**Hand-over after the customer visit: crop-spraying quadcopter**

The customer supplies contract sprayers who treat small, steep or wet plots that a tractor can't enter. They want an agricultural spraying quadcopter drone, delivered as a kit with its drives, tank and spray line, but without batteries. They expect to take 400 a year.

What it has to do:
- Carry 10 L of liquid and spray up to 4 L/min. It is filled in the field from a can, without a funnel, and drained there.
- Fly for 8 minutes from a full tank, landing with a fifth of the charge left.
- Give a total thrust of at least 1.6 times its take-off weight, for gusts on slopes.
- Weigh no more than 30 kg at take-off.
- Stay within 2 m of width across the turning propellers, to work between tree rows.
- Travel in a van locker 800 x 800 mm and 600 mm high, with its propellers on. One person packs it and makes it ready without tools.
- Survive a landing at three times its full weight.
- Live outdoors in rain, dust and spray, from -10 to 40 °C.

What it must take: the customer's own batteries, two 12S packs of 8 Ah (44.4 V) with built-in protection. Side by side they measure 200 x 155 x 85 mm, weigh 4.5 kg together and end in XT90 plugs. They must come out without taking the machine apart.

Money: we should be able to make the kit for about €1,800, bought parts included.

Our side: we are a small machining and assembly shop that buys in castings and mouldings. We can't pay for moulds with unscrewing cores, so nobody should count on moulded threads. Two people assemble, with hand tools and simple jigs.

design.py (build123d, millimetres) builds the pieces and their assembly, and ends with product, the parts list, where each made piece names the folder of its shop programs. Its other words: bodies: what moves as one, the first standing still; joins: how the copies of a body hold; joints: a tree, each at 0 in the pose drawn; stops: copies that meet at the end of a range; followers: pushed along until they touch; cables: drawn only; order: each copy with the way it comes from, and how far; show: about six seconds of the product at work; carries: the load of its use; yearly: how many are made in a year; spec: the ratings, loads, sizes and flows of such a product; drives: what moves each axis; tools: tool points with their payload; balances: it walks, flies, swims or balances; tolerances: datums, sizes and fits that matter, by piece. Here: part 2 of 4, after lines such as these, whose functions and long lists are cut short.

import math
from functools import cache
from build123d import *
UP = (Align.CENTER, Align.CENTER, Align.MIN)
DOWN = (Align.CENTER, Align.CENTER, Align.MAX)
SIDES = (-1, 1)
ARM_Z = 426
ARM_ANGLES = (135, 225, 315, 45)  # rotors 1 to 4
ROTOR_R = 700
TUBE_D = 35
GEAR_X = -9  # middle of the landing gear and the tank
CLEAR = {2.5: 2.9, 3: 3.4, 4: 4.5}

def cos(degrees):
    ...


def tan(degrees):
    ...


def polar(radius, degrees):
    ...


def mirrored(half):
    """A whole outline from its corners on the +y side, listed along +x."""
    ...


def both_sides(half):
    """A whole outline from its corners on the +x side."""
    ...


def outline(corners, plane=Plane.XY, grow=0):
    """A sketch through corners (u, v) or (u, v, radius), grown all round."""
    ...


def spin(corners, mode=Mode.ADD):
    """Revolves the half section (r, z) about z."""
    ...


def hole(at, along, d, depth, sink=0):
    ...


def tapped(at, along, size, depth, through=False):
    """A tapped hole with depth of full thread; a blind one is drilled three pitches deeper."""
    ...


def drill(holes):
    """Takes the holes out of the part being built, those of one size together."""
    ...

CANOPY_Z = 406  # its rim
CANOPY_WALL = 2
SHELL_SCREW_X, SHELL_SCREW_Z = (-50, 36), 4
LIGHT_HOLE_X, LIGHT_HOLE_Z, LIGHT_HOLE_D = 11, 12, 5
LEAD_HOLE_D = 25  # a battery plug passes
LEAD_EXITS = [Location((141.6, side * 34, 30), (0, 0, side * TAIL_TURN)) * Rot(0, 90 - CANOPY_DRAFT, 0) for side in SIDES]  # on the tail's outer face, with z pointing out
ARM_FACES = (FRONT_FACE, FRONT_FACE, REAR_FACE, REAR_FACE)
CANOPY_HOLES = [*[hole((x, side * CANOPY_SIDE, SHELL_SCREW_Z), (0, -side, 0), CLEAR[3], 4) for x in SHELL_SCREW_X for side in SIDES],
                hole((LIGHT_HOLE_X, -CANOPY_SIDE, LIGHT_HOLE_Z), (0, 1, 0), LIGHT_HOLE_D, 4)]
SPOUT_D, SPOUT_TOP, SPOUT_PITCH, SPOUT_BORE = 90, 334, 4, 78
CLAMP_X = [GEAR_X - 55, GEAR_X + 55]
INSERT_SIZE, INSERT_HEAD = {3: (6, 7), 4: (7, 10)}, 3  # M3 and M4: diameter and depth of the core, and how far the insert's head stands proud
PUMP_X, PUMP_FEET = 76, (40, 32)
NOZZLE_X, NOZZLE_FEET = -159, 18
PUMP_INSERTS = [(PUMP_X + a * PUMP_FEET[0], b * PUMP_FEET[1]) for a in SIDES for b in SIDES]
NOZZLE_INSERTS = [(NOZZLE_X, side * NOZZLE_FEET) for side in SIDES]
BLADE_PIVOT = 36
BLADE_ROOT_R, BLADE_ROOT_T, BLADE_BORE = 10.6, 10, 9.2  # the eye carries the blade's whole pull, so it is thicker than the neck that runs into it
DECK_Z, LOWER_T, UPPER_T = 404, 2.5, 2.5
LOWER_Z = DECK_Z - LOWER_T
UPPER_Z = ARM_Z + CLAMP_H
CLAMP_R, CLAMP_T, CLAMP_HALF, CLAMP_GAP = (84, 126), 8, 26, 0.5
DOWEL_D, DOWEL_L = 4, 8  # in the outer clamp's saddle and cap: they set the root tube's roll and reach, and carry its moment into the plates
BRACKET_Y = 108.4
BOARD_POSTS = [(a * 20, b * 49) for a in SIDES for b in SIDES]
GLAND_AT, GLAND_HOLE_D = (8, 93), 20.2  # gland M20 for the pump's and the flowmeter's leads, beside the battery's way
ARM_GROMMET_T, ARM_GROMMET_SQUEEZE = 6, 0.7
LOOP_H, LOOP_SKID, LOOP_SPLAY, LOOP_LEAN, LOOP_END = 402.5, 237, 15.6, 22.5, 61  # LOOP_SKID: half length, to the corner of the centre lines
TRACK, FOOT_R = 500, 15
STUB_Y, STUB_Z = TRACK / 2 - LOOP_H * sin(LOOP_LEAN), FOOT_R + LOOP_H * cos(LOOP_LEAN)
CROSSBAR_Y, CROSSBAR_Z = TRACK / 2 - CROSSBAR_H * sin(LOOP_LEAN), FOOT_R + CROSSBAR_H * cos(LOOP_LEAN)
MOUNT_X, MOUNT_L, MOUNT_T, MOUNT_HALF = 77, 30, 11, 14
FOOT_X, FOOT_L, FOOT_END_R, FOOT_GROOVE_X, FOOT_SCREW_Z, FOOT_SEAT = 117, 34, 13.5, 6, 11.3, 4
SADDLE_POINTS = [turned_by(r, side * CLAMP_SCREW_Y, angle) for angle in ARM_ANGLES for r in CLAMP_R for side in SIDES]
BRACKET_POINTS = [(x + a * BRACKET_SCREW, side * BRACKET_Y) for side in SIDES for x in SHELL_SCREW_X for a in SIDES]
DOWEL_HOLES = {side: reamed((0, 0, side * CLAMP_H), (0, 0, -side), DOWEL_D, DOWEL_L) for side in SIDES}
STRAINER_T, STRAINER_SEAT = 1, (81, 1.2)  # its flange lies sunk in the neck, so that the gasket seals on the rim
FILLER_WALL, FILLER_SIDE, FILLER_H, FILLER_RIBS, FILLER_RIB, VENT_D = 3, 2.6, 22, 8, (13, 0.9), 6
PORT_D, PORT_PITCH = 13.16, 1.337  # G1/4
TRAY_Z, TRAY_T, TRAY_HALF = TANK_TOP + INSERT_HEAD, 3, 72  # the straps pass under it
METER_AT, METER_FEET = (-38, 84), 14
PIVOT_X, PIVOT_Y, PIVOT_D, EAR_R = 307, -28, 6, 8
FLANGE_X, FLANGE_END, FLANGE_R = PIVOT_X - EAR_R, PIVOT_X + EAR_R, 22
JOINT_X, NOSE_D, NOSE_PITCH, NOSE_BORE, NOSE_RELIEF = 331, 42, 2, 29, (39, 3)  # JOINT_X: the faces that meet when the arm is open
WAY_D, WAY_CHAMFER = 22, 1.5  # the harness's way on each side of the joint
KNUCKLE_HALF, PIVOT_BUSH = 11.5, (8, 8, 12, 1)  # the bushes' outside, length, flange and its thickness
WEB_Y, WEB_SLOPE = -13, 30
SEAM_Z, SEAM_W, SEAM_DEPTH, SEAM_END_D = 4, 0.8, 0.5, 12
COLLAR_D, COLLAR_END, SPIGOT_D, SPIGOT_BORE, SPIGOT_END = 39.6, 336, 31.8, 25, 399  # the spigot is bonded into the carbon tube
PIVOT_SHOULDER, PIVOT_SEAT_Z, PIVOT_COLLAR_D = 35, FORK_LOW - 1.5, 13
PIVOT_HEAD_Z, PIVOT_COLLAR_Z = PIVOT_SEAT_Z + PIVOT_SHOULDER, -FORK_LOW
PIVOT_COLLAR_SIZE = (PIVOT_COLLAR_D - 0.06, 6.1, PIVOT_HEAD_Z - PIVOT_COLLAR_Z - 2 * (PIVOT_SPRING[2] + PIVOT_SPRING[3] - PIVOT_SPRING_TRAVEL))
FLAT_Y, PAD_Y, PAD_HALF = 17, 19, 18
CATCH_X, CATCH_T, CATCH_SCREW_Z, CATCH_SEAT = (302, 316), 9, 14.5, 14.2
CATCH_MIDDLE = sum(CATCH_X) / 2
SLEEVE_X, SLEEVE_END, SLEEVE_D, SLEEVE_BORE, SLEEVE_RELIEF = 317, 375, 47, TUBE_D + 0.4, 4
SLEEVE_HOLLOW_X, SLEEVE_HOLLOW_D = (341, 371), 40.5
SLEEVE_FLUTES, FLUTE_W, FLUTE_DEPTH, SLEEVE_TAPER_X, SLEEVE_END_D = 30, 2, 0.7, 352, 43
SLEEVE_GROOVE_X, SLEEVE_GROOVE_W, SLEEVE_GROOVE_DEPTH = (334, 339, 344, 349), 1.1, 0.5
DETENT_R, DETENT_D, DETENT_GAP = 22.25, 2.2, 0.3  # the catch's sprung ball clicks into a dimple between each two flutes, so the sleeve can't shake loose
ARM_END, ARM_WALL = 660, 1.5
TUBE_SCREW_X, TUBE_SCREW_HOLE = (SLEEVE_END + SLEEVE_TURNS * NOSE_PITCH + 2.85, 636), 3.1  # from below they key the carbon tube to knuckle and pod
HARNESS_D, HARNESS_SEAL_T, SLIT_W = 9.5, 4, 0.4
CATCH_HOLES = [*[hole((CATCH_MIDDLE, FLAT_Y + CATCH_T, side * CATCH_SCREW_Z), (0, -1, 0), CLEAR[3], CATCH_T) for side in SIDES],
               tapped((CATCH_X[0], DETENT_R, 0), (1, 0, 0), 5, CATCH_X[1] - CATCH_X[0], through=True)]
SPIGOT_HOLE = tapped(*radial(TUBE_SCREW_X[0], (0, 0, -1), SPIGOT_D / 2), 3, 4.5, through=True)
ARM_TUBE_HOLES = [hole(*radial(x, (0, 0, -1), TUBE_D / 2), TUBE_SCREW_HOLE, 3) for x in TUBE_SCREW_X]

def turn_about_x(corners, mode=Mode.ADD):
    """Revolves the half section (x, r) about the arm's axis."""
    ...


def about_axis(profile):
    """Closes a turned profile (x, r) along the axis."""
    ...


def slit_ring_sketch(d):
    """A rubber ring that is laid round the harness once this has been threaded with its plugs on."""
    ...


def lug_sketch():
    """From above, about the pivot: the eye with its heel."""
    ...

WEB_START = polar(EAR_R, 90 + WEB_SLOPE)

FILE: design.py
WEB_KNEE = (WEB_START[0] + (WEB_Y - PIVOT_Y - WEB_START[1]) / tan(WEB_SLOPE), WEB_Y - PIVOT_Y)
SEAM_ENDS = [(side * (EAR_R - SEAM_DEPTH + SEAM_END_D / 2), 0) for side in SIDES]
SPIGOT_OUTSIDE = [(SPIGOT_END, SPIGOT_D / 2 - 0.8), (SPIGOT_END - 0.8, SPIGOT_D / 2), (COLLAR_END, SPIGOT_D / 2), (COLLAR_END, COLLAR_D / 2 - 0.3), (COLLAR_END - 0.3, COLLAR_D / 2)]
SPIGOT_INSIDE = [(SPIGOT_END, SPIGOT_BORE / 2 + WAY_CHAMFER), (SPIGOT_END - WAY_CHAMFER, SPIGOT_BORE / 2), (COLLAR_END + 4, SPIGOT_BORE / 2), (COLLAR_END, WAY_D / 2)]


def seam_sketch():
    with BuildSketch() as seam:
        add(lug_sketch())
        offset(amount=SEAM_DEPTH)
        add(offset(lug_sketch(), -SEAM_DEPTH, mode=Mode.PRIVATE), mode=Mode.SUBTRACT)
        split(bisect_by=Plane.XZ)
        with Locations(*SEAM_ENDS):
            Circle(SEAM_END_D / 2)
    return seam.sketch


@cache
def make_hinge_knuckle():
    pivot, reach = Location((PIVOT_X, PIVOT_Y, 0)), JOINT_X - PIVOT_X
    with BuildPart() as knuckle:
        with BuildSketch(Plane(pivot)):
            add(lug_sketch())
            add(outline([(0, 0), WEB_START, WEB_KNEE, (reach, WEB_KNEE[1]), (reach, 0)]))
        extrude(amount=KNUCKLE_HALF, both=True)
        turn_about_x([(FLANGE_END, COLLAR_D / 2), (JOINT_X, COLLAR_D / 2), (JOINT_X, COLLAR_D), (FLANGE_END, COLLAR_D)], Mode.SUBTRACT)  # the web passes under the sleeve
        turn_about_x([*SPIGOT_OUTSIDE, (JOINT_X, COLLAR_D / 2), (JOINT_X, WAY_D / 2 + WAY_CHAMFER), (JOINT_X + WAY_CHAMFER, WAY_D / 2), *SPIGOT_INSIDE[::-1]])
        for side in SIDES:
            extrude(seam_sketch().moved(pivot * Location((0, 0, side * SEAM_Z))), amount=SEAM_W / 2, both=True, mode=Mode.SUBTRACT)
        drill([hole((PIVOT_X, PIVOT_Y, KNUCKLE_HALF), (0, 0, -1), PIVOT_BUSH[0], 2 * KNUCKLE_HALF), SPIGOT_HOLE])
    return knuckle.part


@cache
def make_pivot_collar():
    return ring(*PIVOT_COLLAR_SIZE)


@cache
def make_catch():
    with BuildPart() as catch:
        with Locations((CATCH_MIDDLE, FLAT_Y + CATCH_T / 2, 0)):
            Box(CATCH_X[1] - CATCH_X[0], CATCH_T, 2 * PAD_HALF)
        drill(CATCH_HOLES)
    return catch.part


def sleeve_section():
    """The extruded, fluted section."""
    with BuildSketch(Plane.YZ) as section:
        Circle(SLEEVE_D / 2)
        with PolarLocations(SLEEVE_D / 2 + FLUTE_W / 2 - FLUTE_DEPTH, SLEEVE_FLUTES, 180 / SLEEVE_FLUTES):
            Circle(FLUTE_W / 2, mode=Mode.SUBTRACT)
    return section.sketch


SLEEVE_OUTSIDE = [(SLEEVE_TAPER_X, SLEEVE_D / 2), (SLEEVE_TAPER_X + 2, SLEEVE_D / 2 - FLUTE_DEPTH - 0.1), (SLEEVE_END - 0.5, SLEEVE_END_D / 2 + 0.5), (SLEEVE_END, SLEEVE_END_D / 2)]
SLEEVE_RELIEF_D = NOSE_D + 0.3


@cache
def make_lock_sleeve():
    (start, end), relief = SLEEVE_HOLLOW_X, COLLAR_END - SLEEVE_RELIEF
    inside = [(SLEEVE_X, NOSE_D / 2), (relief, NOSE_D / 2), (relief, SLEEVE_RELIEF_D / 2), (COLLAR_END, SLEEVE_RELIEF_D / 2), (COLLAR_END, SLEEVE_BORE / 2),
              (start, SLEEVE_BORE / 2), (start, SLEEVE_HOLLOW_D / 2), (end, SLEEVE_HOLLOW_D / 2), (end, SLEEVE_BORE / 2), (SLEEVE_END, SLEEVE_BORE / 2)]
    with BuildPart() as sleeve:
        extrude(sleeve_section().moved(Location((SLEEVE_X, 0, 0))), amount=SLEEVE_END - SLEEVE_X)
        turn_about_x([*SLEEVE_OUTSIDE, (SLEEVE_END, SLEEVE_D), (SLEEVE_TAPER_X, SLEEVE_D)], Mode.SUBTRACT)
        turn_about_x(about_axis(inside), Mode.SUBTRACT)
        for x in SLEEVE_GROOVE_X:
            turn_about_x([(x, SLEEVE_D / 2 - SLEEVE_GROOVE_DEPTH), (x + SLEEVE_GROOVE_W, SLEEVE_D / 2 - SLEEVE_GROOVE_DEPTH), (x + SLEEVE_GROOVE_W, SLEEVE_D), (x, SLEEVE_D)], Mode.SUBTRACT)
        with Locations(Plane.YZ.offset(SLEEVE_X)):
            with PolarLocations(DETENT_R, SLEEVE_FLUTES):
                Cone(DETENT_D / 2, 0, DETENT_D / 2, align=UP, mode=Mode.SUBTRACT)
    return sleeve.part


# ======================================================================== Drive pods (origin where the motor's axis meets the arm's)
MOTOR_D = 78
POD_BOTTOM, POD_RIM, POD_WALL, POD_ROUND, POD_STOCK = -20.5, 5, 2.5, 5, 0.5
REGISTER_D, REGISTER_Z = 73, 3
POD_BOSS_R, POD_BOSS_D, POD_SEAT_Z, POD_CORE_D = 31, 11, -2, 6.4
POD_BOSSES = [polar(POD_BOSS_R, angle) for angle in (45, 135, 225, 315)]
GRIP_START, GRIP_END, GRIP_R, GRIP_FLANGE, GRIP_FLANGE_T = -84, ARM_END - ROTOR_R, 20, 24.5, 3
GRIP_SCREWS, GRIP_BOSS_D = [(x, side * 23.5) for x in (-74.5, -65.5) for side in SIDES], 9.6
GRIP_BOSS_H = {-1: 8, 1: 4.5}  # on the pod, and on its cap
GRIP_WINDOW_X, GRIP_WINDOW, GRIP_EYE_D = (-72, -56), (10, 13), 2.5
CAP_FACETS = [(GRIP_R + 0.5, 0), (GRIP_R, 8.5, 4), (8.5, GRIP_R, 4)]
GUSSET_X, GUSSET_T, GUSSET_H = (-56, -50), 2.2, 10
KEY_X, KEY_BOSS = TUBE_SCREW_X[1] - ROTOR_R, (8, 1)
FIN_Y, FIN_T, FIN_H, FIN_R = (2.75, 8.25, 13.75, 19.25), 2.2, 4.5, 26  # under the controller
CAP_NOSE = GRIP_END - 1.5
POD_DRAIN = hole((29, 0, POD_BOTTOM), (0, 0, 1), 2.5, POD_WALL + 1)
CABLE_Z, CABLE_HOLE_D = -6.5, 18  # the harness's plugs pass
CABLE_HOLE = hole((GRIP_END - 1, 0, CABLE_Z), (1, 0, 0), CABLE_HOLE_D, 9)
DOME_X, DOME_D, DOME_H, DOME_WALL, DOME_HOLE = -17, 20, 12, 1.5, 14
POD_HOLES = [*[tapped((*at, -CLAMP_GAP), (0, 0, -1), 3, GRIP_BOSS_H[-1], through=True) for at in GRIP_SCREWS], *[hole((*at, REGISTER_Z), (0, 0, -1), CLEAR[3], REGISTER_Z - POD_SEAT_Z + 1) for at in POD_BOSSES], CABLE_HOLE, POD_DRAIN,
             tapped((KEY_X, 0, -GRIP_R - KEY_BOSS[1]), (0, 0, 1), 3, 4, through=True)]
POD_CAP_HOLES = [*[hole((*at, CLAMP_GAP + GRIP_BOSS_H[1]), (0, 0, -1), CLEAR[3], GRIP_BOSS_H[1] + 1) for at in GRIP_SCREWS], hole((sum(GRIP_WINDOW_X) / 2, 0, GRIP_R), (0, 0, -1), GRIP_EYE_D, 4)]

# ---- Motor: 36 slots, 42 poles
BASE_TOP, STATOR_Z, STATOR_D, STATOR_H, STATOR_BORE, STATOR_SEAT_D = 7, 13, 70, 20, 36, 42
BASE_SHOULDER = POD_RIM + 0.2  # clear of the rim: the base seats on the bosses
TOWER_TOP, LIP_D = 35.3, 21
BEARING_D, BEARING_W, SHAFT_D = 24, 6, 12  # 6901
BEARING_Z = (8, 27)
BEARING_SEAT_D, JOURNAL_D = BEARING_D - 0.005, SHAFT_D - 0.015  # only the outer rings are pressed: the shaft slides in, and a wave washer preloads the pair
BORE_CLIP_D, BORE_CLIP_T, BORE_GROOVE_W = 25.2, 1.2, 1.3  # DIN 472
SHAFT_CLIP_D, SHAFT_CLIP_T, SHAFT_GROOVE_W = 11.5, 1, 1.1  # DIN 471
RING_D, RING_T = 15.5, 2.1
SHAFT_END, SHAFT_HEAD_D, SHAFT_HEAD_T, BELL_BORE, SHAFT_PRESS = 3.5, 15, 1.5, 12.5, 0.03
SLOTS, POLES, AIR_GAP, MAGNET_T, YOKE_T, YOKE_Z = 36, 42, 0.5, 2, 1.5, (10, 36.5)
BELL_UNDER, BELL_TOP, BELL_SKIRT, BELL_FLAT_R, BELL_EDGE, PILOT_D, PILOT_TOP = 36, 44, 33.2, 33, 42, 20, 48
# The bell is a fan: air enters under the magnet ring, rises between the coils and is thrown out between the vanes
VANES, FAN_R, FAN_ROUND, FAN_TOP = 18, 27, 3, 40
PHASE_POINTS, PHASE_HOLE_D = [polar(27, angle) for angle in (70, 90, 110)], 6.8
BASE_HOLES = [*[tapped((*at, REGISTER_Z), (0, 0, 1), 3, BASE_TOP - REGISTER_Z, through=True) for at in POD_BOSSES], *[hole((*at, REGISTER_Z), (0, 0, 1), PHASE_HOLE_D, BASE_TOP - REGISTER_Z) for at in PHASE_POINTS]]

# ---- Propeller hub
HUB_T, HUB_W, HUB_PAD_R, HUB_SCREW_R, POST_X, POST_SIZE, SHIM_T, SHIM_D, BUSH_D, TOP_PLATE_T = 6, 20, 20, 16, 20, (8, 16), 0.5, 18, 9, 3
HUB_TOP = BELL_TOP + HUB_T
DISC_D, DISC_T, DISC_FREE, DISC_GAP = 18, 0.45, 1.05, 0.75  # a disc spring DIN 2093 C on a shim ring gives each blade its friction, with 180 N
SPRING_SHIM_D = 15  # DIN 988
POST_TOP = HUB_TOP + BLADE_ROOT_T + 2 * SHIM_T + DISC_GAP
BLADE_Z = HUB_TOP + SHIM_T + BLADE_ROOT_T / 2
BLADE_FOLD = 111
PROP_ANGLE = 90  # the blades stand square to the arm
HUB_SCREWS = [polar(HUB_SCREW_R, angle) for angle in (60, 120, 240, 300)]
BELL_HOLES = [tapped((*at, BELL_TOP), (0, 0, -1), 3, BELL_TOP - BELL_UNDER, through=True) for at in HUB_SCREWS]
HUB_HOLES = [*[hole((*at, HUB_TOP), (0, 0, -1), CLEAR[3], HUB_T) for at in HUB_SCREWS], *[tapped((side * BLADE_PIVOT, 0, HUB_TOP), (0, 0, -1), 4, HUB_T, through=True) for side in SIDES],
             *[tapped((side * POST_X, 0, POST_TOP), (0, 0, -1), 4, POST_TOP - BELL_TOP, through=True) for side in SIDES]]


def grip_half(side, nose):
    """Half of the motor's tube clamp, below (-1) or above (1) the axis, solid and drafted: barrel, flange and screw bosses."""
    face = Plane((0, 0, side * CLAMP_GAP), x_dir=(1, 0, 0), z_dir=(0, 0, side))
    with BuildPart() as grip:
        if side > 0:
            extrude(outline(both_sides(CAP_FACETS), Plane.YZ.offset(GRIP_START - 1)), amount=nose - GRIP_START + 2, dir=(1, 0, 0))
        else:
            turn_about_x([(GRIP_START - 1, 0), (GRIP_START - 1, GRIP_R), (nose + 1, GRIP_R), (nose + 1, 0)])
        extrude(outline([(GRIP_START - 1, -GRIP_FLANGE), (nose + 1, -GRIP_FLANGE), (nose + 1, GRIP_FLANGE), (GRIP_START - 1, GRIP_FLANGE)], face), amount=GRIP_FLANGE_T, taper=3)
        for at in GRIP_SCREWS:
            with Locations(face * Location((*at, 0))):
                Cone(GRIP_BOSS_D / 2 + 0.3, GRIP_BOSS_D / 2 - 0.1, GRIP_BOSS_H[side], align=UP)
        extrude(outline([(GRIP_START, -40), (nose, -40), (nose, 40), (GRIP_START, 40)], face), amount=GRIP_R + 1, taper=2, mode=Mode.INTERSECT)
    return grip.part


def grip_room():
    """The tube's room in the clamp, up to the drafted wall of the pod that it stops at."""
    with BuildPart() as room:
        turn_about_x([(GRIP_START - 5, 0), (GRIP_START - 5, TUBE_D / 2), (-20, TUBE_D / 2), (-20, 0)])
        with Locations((0, 0, -TUBE_D / 2 - 1)):
            Cone(-GRIP_END, -GRIP_END - (TUBE_D + 2) * tan(2.6), TUBE_D + 2, align=UP, mode=Mode.SUBTRACT)
        split(bisect_by=Plane.XY.offset(-CLAMP_GAP), keep=Keep.BOTTOM)
    return room.part


def pod_room():
    """The room for the controller, as cast, between the four bosses."""
    floor, inner = POD_BOTTOM + POD_WALL, MOTOR_D / 2 - POD_WALL - 0.4
    with BuildPart() as room:
        with Locations((0, 0, floor)):
            Cone(inner - 0.9, inner, POD_RIM + POD_STOCK - floor, align=UP, rotation=(0, 0, 45))
        fillet(room.edges().sort_by(Axis.Z)[0], POD_ROUND - POD_WALL)
        with BuildSketch(Plane.XY.offset(floor - 1)):
            with PolarLocations(POD_BOSS_R + 5, len(POD_BOSSES), 45):
                SlotCenterToCenter(10, POD_BOSS_D + 1.4)
        extrude(amount=REGISTER_Z + POD_STOCK - floor + 1, taper=2.5, mode=Mode.SUBTRACT)
    return room.part


def fin_sketch():
    """Fins along the arm; the middle ones begin behind the light's dome."""
    with BuildSketch(Plane.XY.offset(POD_BOTTOM)) as fins:
        for y in FIN_Y:
            end = math.sqrt(FIN_R**2 - y**2)
            start = -end if y > DOME_D / 2 + FIN_T else DOME_X + DOME_D / 2 + 2
            with Locations(*[((start + end) / 2, side * y) for side in SIDES]):
                SlotOverall(end - start, FIN_T)
    return fins.sketch


@cache
def pod_casting():
    r = MOTOR_D / 2
    with BuildPart() as pod:
        spin([(0, POD_BOTTOM), (r - 0.6, POD_BOTTOM, POD_ROUND), (r, -CLAMP_GAP), (r - 0.2, POD_RIM + POD_STOCK), (0, POD_RIM + POD_STOCK)])
        add(grip_half(-1, -27))
        extrude(fin_sketch(), amount=FIN_H, dir=(0, 0, -1), taper=3)
        underside = pod.faces().filter_by(Plane.XY).filter_by_position(Axis.Z, POD_BOTTOM - 0.1, POD_BOTTOM + 0.1).sort_by(SortBy.AREA)[-1]
        fillet(underside.inner_wires().edges(), 0.6)
        with BuildSketch(Plane.XY.offset(-CLAMP_GAP - GRIP_FLANGE_T)):
            with Locations(*[(x, 0) for x in GUSSET_X]):
                Rectangle(GUSSET_T + 0.4, 2 * GRIP_FLANGE - 2)
        extrude(amount=-GUSSET_H, taper=2.5)
        with Locations((KEY_X, 0, -GRIP_R - KEY_BOSS[1])):
            Cone(KEY_BOSS[0] / 2, KEY_BOSS[0] / 2 + 0.3, 3, align=UP)
        add(grip_room(), mode=Mode.SUBTRACT)
        add(pod_room(), mode=Mode.SUBTRACT)
        with Locations(*[(*at, POD_BOTTOM) for at in POD_BOSSES]):  # wells for the motor's screws
            Cone(POD_CORE_D / 2 + 0.7, POD_CORE_D / 2, POD_SEAT_Z - POD_BOTTOM, align=UP, mode=Mode.SUBTRACT)
        with Locations((DOME_X, 0, POD_BOTTOM)):
            Cone(DOME_HOLE / 2 + 0.15, DOME_HOLE / 2, POD_WALL, align=UP, mode=Mode.SUBTRACT)
    return pod.part


@cache
def make_pod():
    with BuildPart() as pod:
        add(pod_casting())
        split(bisect_by=Plane.XY.offset(POD_RIM), keep=Keep.BOTTOM)
        with Locations((0, 0, REGISTER_Z)):
            Cylinder(REGISTER_D / 2, 5, align=UP, mode=Mode.SUBTRACT)
        drill(POD_HOLES)
    return pod.part


def grip_windows():
    with BuildPart() as windows:
        with BuildSketch(Plane.XY.offset(GRIP_R + 1)):
            with Locations(*[(x, 0) for x in GRIP_WINDOW_X]):
                RectangleRounded(*GRIP_WINDOW, 2)
        extrude(amount=-7, taper=4)
    return windows.part


@cache
def pod_cap_casting():
    with BuildPart() as cap:
        add(grip_half(1, CAP_NOSE))
        Cylinder(TUBE_D / 2, -2 * GRIP_START + 2, rotation=(0, 90, 0), mode=Mode.SUBTRACT)
        add(grip_windows(), mode=Mode.SUBTRACT)
    return cap.part


@cache
def make_pod_cap():
    with BuildPart() as cap:
        add(pod_cap_casting())
        drill(POD_CAP_HOLES)
    return cap.part


@cache
def make_light_dome():
    """z = 0 lies against the pod's underside."""
    r, spigot = DOME_D / 2, DOME_HOLE / 2 - 0.1
    with BuildPart() as dome:
        spin([(0, -DOME_H), (r - 0.5, -DOME_H, 7), (r, 0), (spigot, 0), (spigot - 0.05, 2), (spigot - DOME_WALL, 2), (spigot - DOME_WALL - 0.3, 2 * DOME_WALL - DOME_H, 3.5), (0, 2 * DOME_WALL - DOME_H)])
    return dome.part


BASE_OUTSIDE = [(REGISTER_D / 2 - 0.45, REGISTER_Z), (REGISTER_D / 2 - 0.05, REGISTER_Z + 0.4), (REGISTER_D / 2 - 0.05, BASE_SHOULDER), (MOTOR_D / 2 - 0.3, BASE_SHOULDER), (MOTOR_D / 2 - 0.3, BASE_TOP),
                (STATOR_SEAT_D / 2, BASE_TOP), (STATOR_SEAT_D / 2, STATOR_Z), (STATOR_BORE / 2 - 0.02, STATOR_Z), (STATOR_BORE / 2 - 0.02, TOWER_TOP - 0.5), (STATOR_BORE / 2 - 0.52, TOWER_TOP)]
BASE_LIP_Z = BEARING_Z[1] + BEARING_W


@cache
def make_motor_base():
    groove = BEARING_Z[0] - BORE_CLIP_T
    with BuildPart() as base:
        spin([*BASE_OUTSIDE, (LIP_D / 2, TOWER_TOP), (LIP_D / 2, BASE_LIP_Z), (BEARING_SEAT_D / 2, BASE_LIP_Z), (BEARING_SEAT_D / 2, REGISTER_Z + 0.5), (BEARING_D / 2 + 0.5, REGISTER_Z)])
        with Locations((0, 0, groove)):
            Cylinder(BORE_CLIP_D / 2, BORE_GROOVE_W, align=UP, mode=Mode.SUBTRACT)
        drill(BASE_HOLES)
    return base.part


def ring(outer, inner, height):
    with BuildPart() as part:
        Cylinder(outer / 2, height, align=UP)
        Cylinder(inner / 2, height, align=UP, mode=Mode.SUBTRACT)
    return part.part


SPACER_SIZE = (BEARING_D - 0.2, LIP_D, BEARING_Z[1] - BEARING_Z[0] - BEARING_W)
BUSH_SIZE = (BUSH_D, 4.2, POST_TOP - HUB_TOP)
RING_SIZE = (RING_D, SHAFT_D + 0.1, RING_T)
RACE_SPACER_L, RACE_SPACER_BORE = SPACER_SIZE[2] - 0.05, SHAFT_D + 0.2  # a little short: it limits the preload, and spares the balls when the shaft goes in
RACE_SPACER_COLLAR = (LIP_D - 0.6, 1, 2.5)  # diameter, from and to: it centres in the outer spacer


@cache
def make_bearing_spacer():
    return ring(*SPACER_SIZE)


@cache
def make_race_spacer():
    d, start, end = RACE_SPACER_COLLAR
    with BuildPart() as spacer:
        spin([(RACE_SPACER_BORE / 2, 0), (RING_D / 2, 0), (RING_D / 2, start), (d / 2, start), (d / 2, end), (RING_D / 2, end), (RING_D / 2, RACE_SPACER_L), (RACE_SPACER_BORE / 2, RACE_SPACER_L)])
    return spacer.part


@cache
def make_shaft_ring():
    return ring(*RING_SIZE)


@cache
def make_blade_bush():
    return ring(*BUSH_SIZE)


SHAFT_GROOVE_Z = BEARING_Z[0] - RING_T - SHAFT_CLIP_T
SHAFT_OUTSIDE = [(SHAFT_D / 2 - 0.5, SHAFT_END), (JOURNAL_D / 2, SHAFT_END + 0.5), (JOURNAL_D / 2, BELL_UNDER + 0.2), ((BELL_BORE + SHAFT_PRESS) / 2, BELL_UNDER + 1.2), ((BELL_BORE + SHAFT_PRESS) / 2, PILOT_TOP),
                 (SHAFT_HEAD_D / 2, PILOT_TOP), (SHAFT_HEAD_D / 2, PILOT_TOP + SHAFT_HEAD_T)]


@cache
def make_motor_shaft():
    with BuildPart() as shaft:
        spin([(0, SHAFT_END), *SHAFT_OUTSIDE, (0, PILOT_TOP + SHAFT_HEAD_T)])
        with Locations((0, 0, SHAFT_GROOVE_Z)):
            add(ring(SHAFT_D + 1, SHAFT_CLIP_D, SHAFT_GROOVE_W), mode=Mode.SUBTRACT)
    return shaft.part


YOKE_BORE, YOKE_PRESS = MOTOR_D - 2 * YOKE_T, 0.05
YOKE_SEAT_D = YOKE_BORE + YOKE_PRESS  # the vanes' tips are pressed into the magnet ring, which comes bored to JS6, and stay tight in frost
BELL_ABOVE = [(PILOT_D / 2 - 0.52, PILOT_TOP), (PILOT_D / 2 - 0.02, PILOT_TOP - 0.5), (PILOT_D / 2 - 0.02, BELL_TOP), (BELL_FLAT_R, BELL_TOP), (MOTOR_D / 2 - 1, BELL_EDGE + 0.5), (MOTOR_D / 2, BELL_EDGE - 0.5)]
BELL_BELOW = [(MOTOR_D / 2, YOKE_Z[1]), (YOKE_SEAT_D / 2, YOKE_Z[1]), (YOKE_SEAT_D / 2, BELL_SKIRT + 0.4), (YOKE_SEAT_D / 2 - 0.4, BELL_SKIRT)]
BELL_RECESS_R = STATOR_D / 2 + AIR_GAP


FAN_WAY = [(FAN_R + 16, -16 * tan(180 / VANES)), (FAN_R, 0), (FAN_R + 16, 16 * tan(180 / VANES))]  # between two vanes, less its round


@cache
def make_motor_bell():
    with BuildPart() as bell:
        spin([*BELL_ABOVE, *BELL_BELOW, (BELL_RECESS_R, BELL_SKIRT), (BELL_RECESS_R, BELL_UNDER), (BELL_BORE / 2, BELL_UNDER), (BELL_BORE / 2, PILOT_TOP - 0.5), (BELL_BORE / 2 + 0.5, PILOT_TOP)])
        with BuildSketch(Plane.XY.offset(FAN_TOP)):
            with PolarLocations(0, VANES):
                add(outline(FAN_WAY, grow=FAN_ROUND))
        extrude(amount=BELL_SKIRT - FAN_TOP, mode=Mode.SUBTRACT)
        drill(BELL_HOLES)
    return bell.part


def hub_sketch():
    with BuildSketch() as plan:
        SlotCenterToCenter(2 * BLADE_PIVOT, HUB_W)
        Circle(HUB_PAD_R)
        fillet(plan.vertices().filter_by(lambda v: abs(abs(v.Y) - HUB_W / 2) < 0.01 and abs(v.X) < HUB_PAD_R), 6)
    return plan.sketch


def hub_posts_sketch():
    with BuildSketch(Plane.XY.offset(HUB_TOP)) as posts:
        with Locations((-POST_X, 0), (POST_X, 0)):
            SlotOverall(POST_SIZE[1], POST_SIZE[0], rotation=90)
    return posts.sketch


@cache
def make_prop_hub():
    with BuildPart() as hub:
        extrude(hub_sketch().moved(Location((0, 0, BELL_TOP))), amount=HUB_T)
        extrude(hub_posts_sketch(), amount=POST_TOP - HUB_TOP)
        drill([hole((0, 0, HUB_TOP), (0, 0, -1), PILOT_D, HUB_T), *HUB_HOLES])
    return hub.part


def top_plate_sketch():
    with BuildSketch() as plan:
        SlotCenterToCenter(2 * BLADE_PIVOT, HUB_W)
        SlotOverall(24, 9, mode=Mode.SUBTRACT)
        with Locations(*[(side * x, 0) for side in SIDES for x in (POST_X, BLADE_PIVOT)]):
            Circle(CLEAR[4] / 2, mode=Mode.SUBTRACT)
    return plan.sketch


@cache
def make_hub_top_plate():
    with BuildPart() as plate:
        extrude(top_plate_sketch(), amount=TOP_PLATE_T)
    return plate.part


# ======================================================================== Distribution board
BOARD_T, BOARD_LIFT, BOARD_HOLE_D = 2, 8, 3.2
BOARD_Z = DECK_Z + BOARD_LIFT
BOARD_TOP = BOARD_Z + BOARD_T
BOARD_PLAN = [(-62, 43, 2), (-47, 58, 2), (47, 58, 2), (62, 43, 2), (62, 30, 2), (76, 16, 2)]
MOTOR_SOCKET_R, SIGNAL_SOCKET_R = 50, 64
SMALL_SOCKETS = [(-52, -18, 90), (0, 49, 0)]  # x, y and angle: power module, pump
BATTERY_PAD_X, BATTERY_PAD_Y = {"plus": 54, "minus": 68}, 7  # a pair for each plug
CONTROL_SOCKET = (0, -31)
MOTOR_SOCKETS = [(*polar(MOTOR_SOCKET_R, angle), angle + 90) for angle in ARM_ANGLES]
XT60_PINS, XT30_PINS, BATTERY_WIRE_HOLE = (7.2, 4.5), (5, 1.8), 5.4  # pitch and hole


@cache
def make_distribution_board():
    with BuildPart() as board:
        extrude(outline(mirrored(BOARD_PLAN)), amount=BOARD_T)
        drill([hole((*at, 0), (0, 0, 1), BOARD_HOLE_D, BOARD_T) for at in BOARD_POSTS])
        drill([hole((x, side * BATTERY_PAD_Y, 0), (0, 0, 1), BATTERY_WIRE_HOLE, BOARD_T) for x in BATTERY_PAD_X.values() for side in SIDES])
        for (pitch, d), sockets in ((XT60_PINS, MOTOR_SOCKETS), (XT30_PINS, SMALL_SOCKETS)):
            with Locations(*[Location((x, y, 0), angle) for x, y, angle in sockets]):
                with GridLocations(pitch, 0, 2, 1):
                    Cylinder(d / 2, BOARD_T, align=UP, mode=Mode.SUBTRACT)
    return board.part


# ======================================================================== Bought parts, drawn simply
CAP_HEAD = {2.5: (4.5, 2.5, 2), 3: (5.5, 3, 2.5), 4: (7, 4, 3)}  # ISO 4762: head, height, key
BUTTON_HEAD = {3: (5.7, 1.65, 2), 4: (7.6, 2.2, 2.5)}  # ISO 7380
LOCKNUT = {3: (5.5, 2.4, 4)}  # ISO 10511: across flats, hexagon, height


def shank(d, length):
    return [(0, -length), (0.38 * d, -length), (d / 2, 0.12 * d - length)]


def key_socket(top, key, depth):
    with BuildSketch(Plane.XY.offset(top)) as socket:
        RegularPolygon(key / 2, 6, major_radius=False)
    extrude(socket.sketch, amount=-depth, mode=Mode.SUBTRACT)


@cache
def make_cap_screw(d, length):
    head, height, key = CAP_HEAD[d]
    with BuildPart() as screw:
        spin([*shank(d, length), (d / 2, 0), (head / 2, 0), (head / 2, 0.9 * height), (0.45 * head, height), (0, height)])
        key_socket(height, key, 0.55 * height)
    return screw.part


@cache
def make_button_screw(d, length):
    head, height, key = BUTTON_HEAD[d]
    with BuildPart() as screw:
        spin([*shank(d, length), (d / 2, 0), (head / 2, 0), (head / 2, 0.15 * height), (0.42 * head, height, 0.6 * height), (0, height)])
        key_socket(height, key, 0.6 * height)
    return screw.part


@cache
def make_sunk_screw(length):
    with BuildPart() as screw:
        spin([*shank(3, length), (1.5, -1.86), (3.36, 0), (0, 0)])
        key_socket(0, 2, 1.2)
    return screw.part


@cache
def make_locknut(d):
    flats, hexagon, height = LOCKNUT[d]
    with BuildPart() as nut:
        with BuildSketch():
            RegularPolygon(flats / 2, 6, major_radius=False)
        extrude(amount=hexagon)
        Cone(flats / 2, 0.41 * flats, height, align=UP)
        Cylinder(d / 2, height, align=UP, mode=Mode.SUBTRACT)
    return nut.part


@cache
def make_pivot_screw():
    """Shoulder screw 6 x 35, M5; z = 0 is the end of the shoulder."""
    shoulder, top = PIVOT_D / 2 - 0.015, PIVOT_SHOULDER + 4.5
    with BuildPart() as screw:
        spin([*shank(5, 9.5), (2.5, 0), (shoulder, 0), (shoulder, PIVOT_SHOULDER), (5, PIVOT_SHOULDER), (5, top - 0.5), (4.5, top), (0, top)])
        key_socket(top, 3, 2.4)
    return screw.part


@cache
def make_pivot_bush():
    """z = 0 is the underside of its flange."""
    (d, length, flange, t), bore = PIVOT_BUSH, PIVOT_D / 2 + 0.02
    with BuildPart() as bush:
        spin([(bore, t - length), (d / 2 - 0.3, t - length), (d / 2, t - length + 0.5), (d / 2, 0), (flange / 2, 0), (flange / 2, t), (bore + 0.3, t), (bore, t - 0.3)])
    return bush.part


@cache
def make_dowel():
    with BuildPart() as dowel:
        Cylinder(DOWEL_D / 2, DOWEL_L, align=UP)
        chamfer(dowel.edges().filter_by(GeomType.CIRCLE), 0.4)
    return dowel.part


PLUNGER_D, PLUNGER_L, PLUNGER_BALL, PLUNGER_STROKE = 5, 12, 3, 0.9
PLUNGER_OUT = DETENT_GAP + PLUNGER_BALL / 2 + DETENT_D / 2 - PLUNGER_BALL * cos(45)  # how far the ball stands out when it lies in a dimple


@cache
def make_plunger_body():
    """z = 0 is its nose."""
    r = PLUNGER_D / 2
    with BuildPart() as body:
        spin([(0, -PLUNGER_L), (r - 0.4, -PLUNGER_L), (r, 0.4 - PLUNGER_L), (r, -0.4), (r - 0.4, 0), (PLUNGER_BALL / 2 + 0.02, 0), (PLUNGER_BALL / 2 + 0.02, -7), (0, -7)])
        with Locations((0, 0, -PLUNGER_L)):
            Box(PLUNGER_D, 0.8, 0.9, align=UP, mode=Mode.SUBTRACT)
    return body.part


@cache
def make_plunger_ball():
    with BuildPart() as ball:
        with Locations((0, 0, PLUNGER_OUT - PLUNGER_BALL / 2)):
            Sphere(PLUNGER_BALL / 2)
    return ball.part


WAVE_OD, WAVE_ID, WAVE_T, WAVE_HIGH = 15.6, 12.8, 0.2, 0.9  # at its working height; it is 1.9 high when free


@cache
def make_wave_washer():
    wave = (WAVE_HIGH - WAVE_T) / 2
    edge = lambda d: Edge.make_spline([(*polar(d / 2, angle), wave + wave * cos(3 * angle)) for angle in range(0, 360, 10)], periodic=True)
    with BuildPart() as washer:
        extrude(Face.make_surface_from_curves(edge(WAVE_ID), edge(WAVE_OD)), amount=WAVE_T, dir=(0, 0, 1))
    return washer.part


BATTERY_LEAD_D, LEAD_PITCH, GROMMET_LIP = 6.3, 9, (3, 2)  # 8 AWG


@cache
def make_lead_grommet():
    """z = 0 is the inside of the canopy's wall. It opens along its two holes."""
    r, (wide, thick) = LEAD_HOLE_D / 2, GROMMET_LIP
    with BuildPart() as grommet:
        spin([(0, -thick), (r + wide, -thick, 1), (r + wide, 0), (r, 0), (r, CANOPY_WALL), (r + wide, CANOPY_WALL), (r + wide, CANOPY_WALL + thick, 1), (0, CANOPY_WALL + thick)])
        with GridLocations(0, LEAD_PITCH, 1, 2):
            Cylinder(BATTERY_LEAD_D / 2, 20, mode=Mode.SUBTRACT)
        with Locations((0, -LEAD_PITCH / 2)):
            Box(SLIT_W, 2 * LEAD_HOLE_D, 20, align=(Align.CENTER, Align.MIN, Align.CENTER), mode=Mode.SUBTRACT)
    return grommet.part


@cache
def make_harness_bush():
    with BuildPart() as bush:
        extrude(slit_ring_sketch(CABLE_HOLE_D + 0.5), amount=6)
    return bush.part


@cache
def make_ring(outer, inner, height):
    return ring(outer, inner, height)


@cache
def make_disc_spring(outer, inner, thickness, free):
    """Drawn unloaded, and so a little into what it presses; its inner edge stands on z = 0."""
    with BuildPart() as disc:
        spin([(inner / 2, 0), (outer / 2, free - thickness), (outer / 2, free), (inner / 2, thickness)])
    return disc.part


STANDOFF_M = 3  # thread, major diameter
STANDOFF_L = 8  # length
STANDOFF_AF = 5.5  # width across flats
STANDOFF_DEPTH = 4.0  # thread depth from each end; half of L where it runs right through


def make_standoff_standoff():
    up = (Align.CENTER, Align.CENTER, Align.MIN)
    with BuildPart() as standoff:
        Cylinder(0.59 * STANDOFF_AF, STANDOFF_L, align=up)
        chamfer(standoff.edges().filter_by(GeomType.CIRCLE), 0.08 * STANDOFF_AF)  # turned ends, which cut the hexagon's corners
        with BuildSketch():
            RegularPolygon(STANDOFF_AF / 2, 6, major_radius=False, rotation=30)
        extrude(amount=STANDOFF_L, mode=Mode.INTERSECT)
        with Locations((0, 0, 0), (0, 0, STANDOFF_L - STANDOFF_DEPTH)):
            Cylinder(STANDOFF_M / 2, STANDOFF_DEPTH, align=up, mode=Mode.SUBTRACT)  # threads, at their major diameter
    return standoff.part


INSERT_KNURL, INSERT_RIM = 0.4, 1.5  # knurl and head are so much wider than the cored hole


def insert_length(size):
    return INSERT_SIZE[size][1] - 1


@cache
def make_insert(size):
    """z = 0 lies on the tank's outside. Its knurl and barbs, which melt into the boss, aren't drawn"""
    r, end = INSERT_SIZE[size][0] / 2, -insert_length(size)
    with BuildPart() as insert:
        spin([(size / 2, end), (r - 0.4, end), (r, end + 0.8), (r, 0), (r + INSERT_RIM / 2, 0), (r + INSERT_RIM / 2, INSERT_HEAD), (size / 2, INSERT_HEAD)])
    return insert.part


# The gland's seal has one hole for each lead, and is drawn with a single bore
GLAND_D = 20  # entry thread, major diameter
GLAND_TL = 9  # length of the entry thread, from the hexagon
GLAND_RING = 1  # sealing ring under the hexagon, squeezed
GLAND_S = 25  # spanner size of body and dome nut
GLAND_H = 27  # height above the panel, tightened
GLAND_HEX = 6.5  # top of the body's hexagon above the panel
GLAND_NECK = 21.2  # neck inside the dome nut
GLAND_SEAL = 17.2  # outside of the seal
GLAND_CMAX = 13  # thickest cable
GLAND_NS = 26  # spanner size of the locknut
GLAND_NT = 6  # thickness of the locknut
GLAND_PANEL = 2  # panel between sealing ring and locknut, as drawn

def gland_hexagon(s, z, h):
    with BuildPart() as hexagon:
        with Locations((0, 0, z)):
            Cylinder(0.578 * s, h, align=(Align.CENTER, Align.CENTER, Align.MIN))
        chamfer(hexagon.faces().sort_by(Axis.Z)[-1].edges(), 0.05 * s)
        with BuildSketch(Plane.XY.offset(z)):
            RegularPolygon(s / 2, 6, major_radius=False)
        extrude(amount=h, mode=Mode.INTERSECT)
    return hexagon.part


@cache
def make_gland_body():
    r, top, end = GLAND_D / 2, 0.66 * GLAND_H, GLAND_RING - GLAND_TL
    with BuildPart() as body:
        add(gland_hexagon(GLAND_S, GLAND_RING, GLAND_HEX - GLAND_RING))
        with BuildSketch(Plane.XZ):  # entry thread below, neck for the dome nut above
            Polygon((0, end), (r - 0.7, end), (r, end + 0.7), (r, GLAND_RING + 0.5), (GLAND_NECK / 2, GLAND_RING + 0.5), (GLAND_NECK / 2, top), (0, top), align=None)
        revolve(axis=Axis.Z)
        with BuildSketch(Plane.XZ):  # cable bore, and the pocket of the seal
            Polygon((0, -GLAND_TL - 1), (GLAND_CMAX / 2 + 0.4, -GLAND_TL - 1), (GLAND_CMAX / 2 + 0.4, GLAND_HEX), (GLAND_SEAL / 2, GLAND_HEX), (GLAND_SEAL / 2, top + 1), (0, top + 1), align=None)
        revolve(axis=Axis.Z, mode=Mode.SUBTRACT)
    return body.part


@cache
def make_gland_seal():
    with BuildPart() as seal:
        with BuildSketch(Plane.XZ):
            Polygon((GLAND_CMAX / 2, GLAND_HEX), (GLAND_SEAL / 2 - 0.05, GLAND_HEX), (GLAND_SEAL / 2 - 0.05, 0.7 * GLAND_H), (GLAND_CMAX / 2 + 0.6, 0.93 * GLAND_H), (GLAND_CMAX / 2, 0.93 * GLAND_H), align=None)
        revolve(axis=Axis.Z)
        with BuildSketch():  # the sealing ring under the hexagon
            Circle(GLAND_S / 2)
            Circle(GLAND_D / 2 + 0.1, mode=Mode.SUBTRACT)
        extrude(amount=GLAND_RING)
    return seal.part


@cache
def make_gland_dome_nut():
    low, mouth = GLAND_HEX + 1, GLAND_CMAX / 2 + 0.7
    with BuildPart() as nut:
        add(gland_hexagon(GLAND_S, low, 0.64 * GLAND_H - low))
        with BuildSketch(Plane.XZ):  # the rounded dome
            with BuildLine():
                Polyline((0, low), (0.48 * GLAND_S, low), (0.48 * GLAND_S, 0.7 * GLAND_H))
                RadiusArc((0.48 * GLAND_S, 0.7 * GLAND_H), (mouth + 0.5, GLAND_H), -0.42 * GLAND_S)
                Polyline((mouth + 0.5, GLAND_H), (0, GLAND_H), (0, low))
            make_face()
        revolve(axis=Axis.Z)
        with BuildSketch(Plane.XZ):  # thread, then the cone that squeezes the seal
            Polygon((0, low - 1), (GLAND_NECK / 2 + 0.05, low - 1), (GLAND_NECK / 2 + 0.05, 0.67 * GLAND_H), (GLAND_SEAL / 2, 0.7 * GLAND_H + 0.1), (mouth, 0.93 * GLAND_H), (mouth, GLAND_H + 1), (0, GLAND_H + 1), align=None)
        revolve(axis=Axis.Z, mode=Mode.SUBTRACT)
    return nut.part


@cache
def make_gland_locknut():
    with BuildPart() as nut:
        add(gland_hexagon(GLAND_NS, GLAND_PANEL, GLAND_NT), rotation=(180, 0, 0))
        Cylinder(GLAND_D / 2 + 0.05, 4 * GLAND_H, mode=Mode.SUBTRACT)
    return nut.part


@cache
def make_circlip(groove, thickness, way, width, lug, gap):
    """way: 1 on a shaft, -1 in a bore."""
    with BuildPart() as clip:
        with BuildSketch():
            Circle(max(groove / 2, groove / 2 + way * width))
            Circle(min(groove / 2, groove / 2 + way * width), mode=Mode.SUBTRACT)
            with Locations(*[polar(groove / 2 + way * (lug / 2 + 0.05), angle) for angle in (-gap, gap)]):
                Circle(lug / 2)
                Circle(0.8, mode=Mode.SUBTRACT)
            Polygon((0, 0), polar(groove, 12 - gap), polar(groove, gap - 12), align=None, mode=Mode.SUBTRACT)
        extrude(amount=thickness)
    return clip.part


TOOTH_W, YOKE_R, SHOE_T, END_TURN, COIL_GAP = 2.2, 24, 1, 2.2, 0.8


def stator_sketch():
    with BuildSketch() as iron:
        Circle(STATOR_D / 2)
        Circle(STATOR_D / 2 - SHOE_T, mode=Mode.SUBTRACT)
        with PolarLocations(STATOR_D / 2, SLOTS, 180 / SLOTS):
            Rectangle(4, 1.4, mode=Mode.SUBTRACT)
        with PolarLocations(YOKE_R - 1, SLOTS):
            Rectangle(STATOR_D / 2 - YOKE_R + 0.5, TOOTH_W, align=(Align.MIN, Align.CENTER))
        Circle(YOKE_R)
        Circle(STATOR_BORE / 2, mode=Mode.SUBTRACT)
    return iron.sketch


@cache
def make_stator_core():
    with BuildPart() as core:
        extrude(stator_sketch(), amount=STATOR_H)
    return core.part


@cache
def make_stator_winding():
    with BuildPart() as winding:
        spin([(YOKE_R + 0.3, -END_TURN), (STATOR_D / 2 - SHOE_T - 0.3, -END_TURN), (STATOR_D / 2 - SHOE_T - 0.3, STATOR_H + END_TURN), (YOKE_R + 0.3, STATOR_H + END_TURN)])
        with PolarLocations(YOKE_R + 7.5, SLOTS, 180 / SLOTS):  # the air's way between the coils
            Box(12, COIL_GAP, 3 * STATOR_H, mode=Mode.SUBTRACT)
        with PolarLocations(YOKE_R + 5, SLOTS):
            Box(12, TOOTH_W, STATOR_H, align=UP, mode=Mode.SUBTRACT)
    return winding.part


@cache
def make_magnet_ring():
    with BuildPart() as rotor:
        with BuildSketch(Plane.XY.offset(STATOR_Z)):
            Circle(YOKE_BORE / 2 + 0.5)
            Circle(STATOR_D / 2 + AIR_GAP, mode=Mode.SUBTRACT)
            with PolarLocations(YOKE_BORE / 2 - MAGNET_T, POLES):
                Rectangle(2 * MAGNET_T - 0.2, 1, mode=Mode.SUBTRACT)
        extrude(amount=STATOR_H)
        with Locations((0, 0, YOKE_Z[0])):
            add(ring(MOTOR_D, YOKE_BORE, YOKE_Z[1] - YOKE_Z[0]))
    return rotor.part


POD_FLOOR = POD_BOTTOM + POD_WALL
ESC_D, ESC_H, ESC_SOCKET_TOP, ESC_INLET_X = 48, 11, REGISTER_Z - 1, -24
BULLET_D, BULLET_L, BULLET_CUP = 4, 9, (5, 6)


@cache
def make_speed_controller():
    """Potted board with its two capacitors, the harness's inlet and three sockets for the phases; z = 0 lies on the pod's floor."""
    with BuildPart() as esc:
        Cylinder(ESC_D / 2, ESC_H, align=UP)
        with Locations((10, -6, ESC_H + 4), (10, 6, ESC_H + 4)):
            Cylinder(5, 20, rotation=(0, 90, 0))
        with Locations(Plane((ESC_INLET_X, 0, CABLE_Z - POD_FLOOR), z_dir=(1, 0, 0))):
            Cylinder(HARNESS_D / 2 + 1.5, 14, align=UP)
        with Locations(*PHASE_POINTS):
            Cylinder(BULLET_D, ESC_SOCKET_TOP - POD_FLOOR, align=UP)
        drill([hole((*at, ESC_SOCKET_TOP - POD_FLOOR), (0, 0, -1), BULLET_D, BULLET_L) for at in PHASE_POINTS])
    return esc.part


@cache
def make_phase_plug():
    """A bullet plug; its solder cup stands on z = 0."""
    r, (cup, height) = BULLET_D / 2, BULLET_CUP
    with BuildPart() as plug:
        spin([(0, -BULLET_L), (r - 0.8, -BULLET_L), (r, 1 - BULLET_L), (r, 0), (cup / 2, 0), (cup / 2, height), (r + 0.1, height), (r + 0.1, 2), (0, 2)])
    return plug.part


@cache
def make_arm_tube():
    with BuildPart() as tube:
        turn_about_x([(COLLAR_END, TUBE_D / 2), (ARM_END, TUBE_D / 2), (ARM_END, TUBE_D / 2 - ARM_WALL), (COLLAR_END, TUBE_D / 2 - ARM_WALL)])
        drill(ARM_TUBE_HOLES)
    return tube.part


CONTROLLER_SIZE, PAD_T, POWER_MODULE_SIZE, RECEIVER_SIZE, GNSS_SIZE, LIGHT_SIZE = (72, 46, 20), 2, (54, 36, 14), (48, 30, 13), (56, 14), (22, 10, 20)
XT90, XT60, XT30 = (21, 10), (15.6, 8.1), (10.2, 5.2)
XT60_H, XT30_H, SIGNAL_SIZE, CONTROL_SIZE = 13, 10, (10, 5.8, 10), (17.4, 5.8, 10)


@cache
def make_case(length, width, height, sockets=0):
    """The case of an electronic module, with rows of sockets in its ends."""
    with BuildPart() as case:
        with BuildSketch():
            RectangleRounded(length, width, min(3, width / 4))
        extrude(amount=height)
        chamfer(case.edges().group_by(Axis.Z)[-1], 0.3 * min(height, 3))
        if sockets:
            with Locations((-length / 2, 0, height / 2), (length / 2, 0, height / 2)):
                Box(4, sockets, height / 2, mode=Mode.SUBTRACT)
    return case.part


LIGHT_PIPE_L = 6


@cache
def make_light_pipe():
    with BuildPart() as pipe:
        Cylinder(LIGHT_HOLE_D / 2 - 0.05, LIGHT_PIPE_L, align=DOWN)
    return pipe.part


GNSS_STAND = 24  # lifts its compass away from the motors' leads, as far as the canopy allows


@cache
def make_gnss():
    top = GNSS_STAND + GNSS_SIZE[1]
    with BuildPart() as puck:
        spin([(0, 0), (13, 0), (13, 2), (4, 4), (4, GNSS_STAND), (GNSS_SIZE[0] / 2, GNSS_STAND), (GNSS_SIZE[0] / 2, top, 7), (0, top)])
    return puck.part


def keyed(size, z, grow=0):
    """The outline of an XT connector: the end at -x, its minus pole, is cut off at the corners."""
    a, b = size[0] / 2 + grow, size[1] / 2 + grow
    return outline(mirrored([(-a, b * 0.4), (b * 0.6 - a, b), (a, b)]), Plane.XY.offset(z))


@cache
def make_socket(size, height):
    with BuildPart() as socket:
        extrude(keyed(size, 0), amount=height / 2)
        extrude(keyed(size, height / 2, -0.8), amount=height / 2)
    return socket.part


@cache
def make_plug(size, height):
    """Its shroud goes over the socket's nose; z = 0 is its mouth."""
    with BuildPart() as plug:
        extrude(keyed(size, 0), amount=height)
        extrude(keyed(size, 0, -0.82), amount=height / 2, mode=Mode.SUBTRACT)
    return plug.part


XT90_L = 30


@cache
def make_battery_plug():
    with BuildPart() as plug:
        extrude(keyed(XT90, 0), amount=XT90_L)
        extrude(keyed(XT90, 0, -1), amount=11, mode=Mode.SUBTRACT)
        with Locations((-5.5, 0, 2), (5.5, 0, 2)):
            Cylinder(2.25, 10, align=UP)
        with Locations(*[(0, side * XT90[1] / 2, z) for side in SIDES for z in (15, 18, 22)]):
            Box(XT90[0] - 7, 0.8, 1.2, mode=Mode.SUBTRACT)
    return plug.part


HOSE_D, HOSE_INSERT = 10, 14
PUMP_AXIS, PUMP_R, PUMP_FOOT_T = -29, 25, 3
PUMP_INLET, PUMP_OUTLET = (-76, 0, PUMP_AXIS), (-52, 42, PUMP_AXIS + 3)


def push_in_port(mouth, inward, length):
    """Adds a push-in socket for the hose to the part being built."""
    with Locations(Plane(mouth, z_dir=inward)):
        Cylinder(HOSE_D / 2 + 2.5, length, align=UP)
        Cylinder(HOSE_D / 2 + 0.1, HOSE_INSERT, align=UP, mode=Mode.SUBTRACT)
        Cylinder(HOSE_D / 2 - 2, length + 2, align=UP, mode=Mode.SUBTRACT)


@cache
def make_pump():
    """Hangs by its feet from z = 0: head toward -x, motor toward +x."""
    with BuildPart() as pump:
        with BuildSketch():
            RectangleRounded(2 * PUMP_FEET[0] + 12, 2 * PUMP_FEET[1] + 12, 6)
        extrude(amount=-PUMP_FOOT_T)
        Box(70, 30, 14, align=DOWN)
        with Locations((0, 0, PUMP_AXIS)):
            with Locations(Plane.YZ.offset(-28)):
                Cylinder(PUMP_R, 91, align=UP)
            with Locations(Plane.YZ.offset(-60)):
                Box(48, 48, 32, align=UP)
        push_in_port(PUMP_INLET, (1, 0, 0), 24)
        push_in_port(PUMP_OUTLET, (0, -1, 0), 24)
        drill([hole((x - PUMP_X, y, 0), (0, 0, -1), CLEAR[4], PUMP_FOOT_T) for x, y in PUMP_INSERTS])
    return pump.part


METER_AXIS, METER_HALF = -18, 32
METER_HOLES = [tapped((a * METER_FEET, 0, 0), (0, 0, -1), 3, 7) for a in SIDES]


@cache
def make_flowmeter():
    with BuildPart() as meter:
        Cylinder(19, 28, align=DOWN)
        for side in SIDES:
            push_in_port((side * METER_HALF, 0, METER_AXIS), (-side, 0, 0), METER_HALF)
        drill(METER_HOLES)
    return meter.part


NOZZLE_L, NOZZLE_FLANGE_T, NOZZLE_INLET = 96, 3, (17, 17, -31)


@cache
def make_nozzle():
    """Drop tube, check valve, cap and tip; hangs by its flange from z = 0."""
    with BuildPart() as nozzle:
        with BuildSketch():
            SlotCenterToCenter(2 * NOZZLE_FEET, 14, rotation=90)
        extrude(amount=-NOZZLE_FLANGE_T)
        spin([(0, 0), (6.5, 0), (6.5, -22), (9, -22), (9, -58), (12, -58), (12, -76), (9, -78), (9, -84), (2, -NOZZLE_L), (0, -NOZZLE_L)])
        with Locations(Plane((0, 0, -47), z_dir=(1, 0, 0))):
            Cylinder(10, 21, align=UP)
        push_in_port(NOZZLE_INLET, (-1, -1, 0), math.hypot(*NOZZLE_INLET[:2]))
        drill([hole((0, 0, NOZZLE_INLET[2]), (0, 0, -1), 2, NOZZLE_L), *[hole((0, y, 0), (0, 0, -1), CLEAR[4], NOZZLE_FLANGE_T) for x, y in NOZZLE_INSERTS]])
    return nozzle.part


ELBOW_AXIS, ELBOW_REACH, ELBOW_THREAD = 16.5, 27, 7


@cache
def make_sump_elbow():
    """Push-in elbow G1/4 for 10 mm hose; its thread points to -z."""
    with BuildPart() as elbow:
        with BuildSketch():
            RegularPolygon(8, 6, major_radius=False)
        extrude(amount=5.5)
        Cylinder(PORT_D / 2, ELBOW_THREAD, align=DOWN)
        Cylinder(7.5, ELBOW_AXIS, align=UP)
        with Locations(Plane((-9, 0, ELBOW_AXIS), z_dir=(1, 0, 0))):
            Cylinder(9, ELBOW_REACH + 6, align=UP)
            Cylinder(7, ELBOW_REACH + 9, align=UP)
        drill([hole((0, 0, -ELBOW_THREAD), (0, 0, 1), 7, ELBOW_THREAD + ELBOW_AXIS), hole((ELBOW_REACH, 0, ELBOW_AXIS), (-1, 0, 0), 10.2, ELBOW_REACH + 5.5)])
    return elbow.part


@cache
def make_strainer():
    r = SPOUT_BORE / 2 - 0.6
    with BuildPart() as basket:
        spin([(r - 1, STRAINER_T), (STRAINER_SEAT[0] / 2 - 0.3, STRAINER_T), (STRAINER_SEAT[0] / 2 - 0.3, 0), (r, 0), (r - 8, -50), (0, -50), (0, -49), (r - 9, -49)])
        with PolarLocations(20, 6):  # windows of the mesh
            Cylinder(8, 110, mode=Mode.SUBTRACT)
    return basket.part


@cache
def make_vent_valve():
    with BuildPart() as valve:
        spin([(1, -3), (VENT_D / 2 + 1, -3), (VENT_D / 2 + 1, 0), (VENT_D / 2, 0), (VENT_D / 2, FILLER_WALL), (6, FILLER_WALL), (5, FILLER_WALL + 1.5), (1, FILLER_WALL + 1.5)])
    return valve.part


# ======================================================================== Where the copies stand
def spot(x, y, z, turn=0):
    return Location((x, y, z), (0, 0, turn))


def pointing(at, along):
    """The place of a screw whose head bears at at, and whose shank points along."""
    return Plane(at, z_dir=-Vector(along)).location


def each(frames, *places):
    return [frame * place for frame in frames for place in places]


def screws_in(holes, lift=0):
    return [pointing(Vector(h["at"]) - Vector(h["along"]) * lift, h["along"]) for h in holes]


def levels(*heights):
    return [spot(0, 0, z) for z in heights]


ARMS = [spot(0, 0, ARM_Z, angle) for angle in ARM_ANGLES]
CLAMPS = each(ARMS, *[spot(r, 0, 0) for r in CLAMP_R])
PODS = each(ARMS, spot(ROTOR_R, 0, 0))
HUBS = each(PODS, spot(0, 0, 0, PROP_ANGLE))
BLADE_ENDS = [spot(0, 0, 0, angle) * spot(BLADE_PIVOT, 0, 0) for angle in (0, 180)]
PIVOTS = each(HUBS, *BLADE_ENDS)
FACING = {-1: 0, 1: 180}  # turns a piece of the left side to that side
LOOPS = [spot(GEAR_X, side * TRACK / 2, FOOT_R, FACING[side]) * Rot(-LOOP_LEAN, 0, 0) for side in SIDES]
MOUNTS = [spot(GEAR_X + end * MOUNT_X, side * STUB_Y, STUB_Z, FACING[side]) for side in SIDES for end in SIDES]
FEET = each(LOOPS, *[spot(end * FOOT_X, 0, 0) * Rot(LOOP_LEAN + turn, 0, 0) for end in SIDES for turn in (0, 180)])
TABS = [spot(x, side * CROSSBAR_Y, CROSSBAR_Z, FACING[side]) for side in SIDES for x in CLAMP_X]
BRACKETS = [spot(x, side * BRACKET_Y, DECK_Z, 180 - FACING[side]) for side in SIDES for x in SHELL_SCREW_X]
GLANDS = [spot(*GLAND_AT, LOWER_Z) * Rot(180, 0, 0)]
HINGES = each(ARMS, spot(PIVOT_X, PIVOT_Y, 0))
FLIPPED = Rot(180, 0, 0)
SPRING_MIDDLE = (PIVOT_COLLAR_Z + PIVOT_COLLAR_SIZE[2] + PIVOT_HEAD_Z) / 2
PLUNGERS = each(ARMS, Plane((SLEEVE_X - DETENT_GAP, DETENT_R, 0), x_dir=(0, 1, 0), z_dir=(1, 0, 0)).location)
MOTOR_SOCKET_PLACES = [spot(x, y, BOARD_TOP, angle) for x, y, angle in MOTOR_SOCKETS]
SMALL_SOCKET_PLACES = [spot(x, y, BOARD_TOP, angle) for x, y, angle in SMALL_SOCKETS]
TRAY_TOP = TRAY_Z + TRAY_T
BATTERY_PLUGS = [(60, -56), (66, 50)]  # their mouths
POWER_MODULE_AT, RECEIVER_AT, GNSS_AT, LIGHT_AT = (-97, -18), (-94, 18), (-81, 0), (LIGHT_HOLE_X, -102.8)
DOWNWARD, UPWARD = (0, 0, -1), (0, 0, 1)

PLACES = {
    "Lower plate": levels(LOWER_Z),
    "Upper plate": levels(UPPER_Z),
    "Canopy seal": levels(DECK_Z),
    "Canopy": levels(CANOPY_Z),
    "Light pipe": each(levels(CANOPY_Z), *screws_in(CANOPY_HOLES[4:], -0.5)),
    "Clamp saddle": CLAMPS,
    "Clamp cap": CLAMPS,
    "Clamp dowel": each(CLAMPS[1::2], *screws_in(DOWEL_HOLES.values(), -DOWEL_L)),
    "Shell bracket": BRACKETS,
    "Arm grommet": [arm * Plane((face - ARM_GROMMET_T, 0, 0), x_dir=(0, 1, 0), z_dir=(1, 0, 0)).location for arm, face in zip(ARMS, ARM_FACES)],
    "Lead grommet": each(levels(CANOPY_Z), *[tail * spot(0, 0, -CANOPY_WALL) for tail in LEAD_EXITS]),
    "Gland body": GLANDS,
    "Gland seal": GLANDS,
    "Gland dome nut": GLANDS,
    "Gland locknut": each(GLANDS, *levels(GLAND_PANEL - LOWER_T)),
    "Plate screw": [pointing((*at, LOWER_Z), UPWARD) for at in SADDLE_POINTS + BRACKET_POINTS],
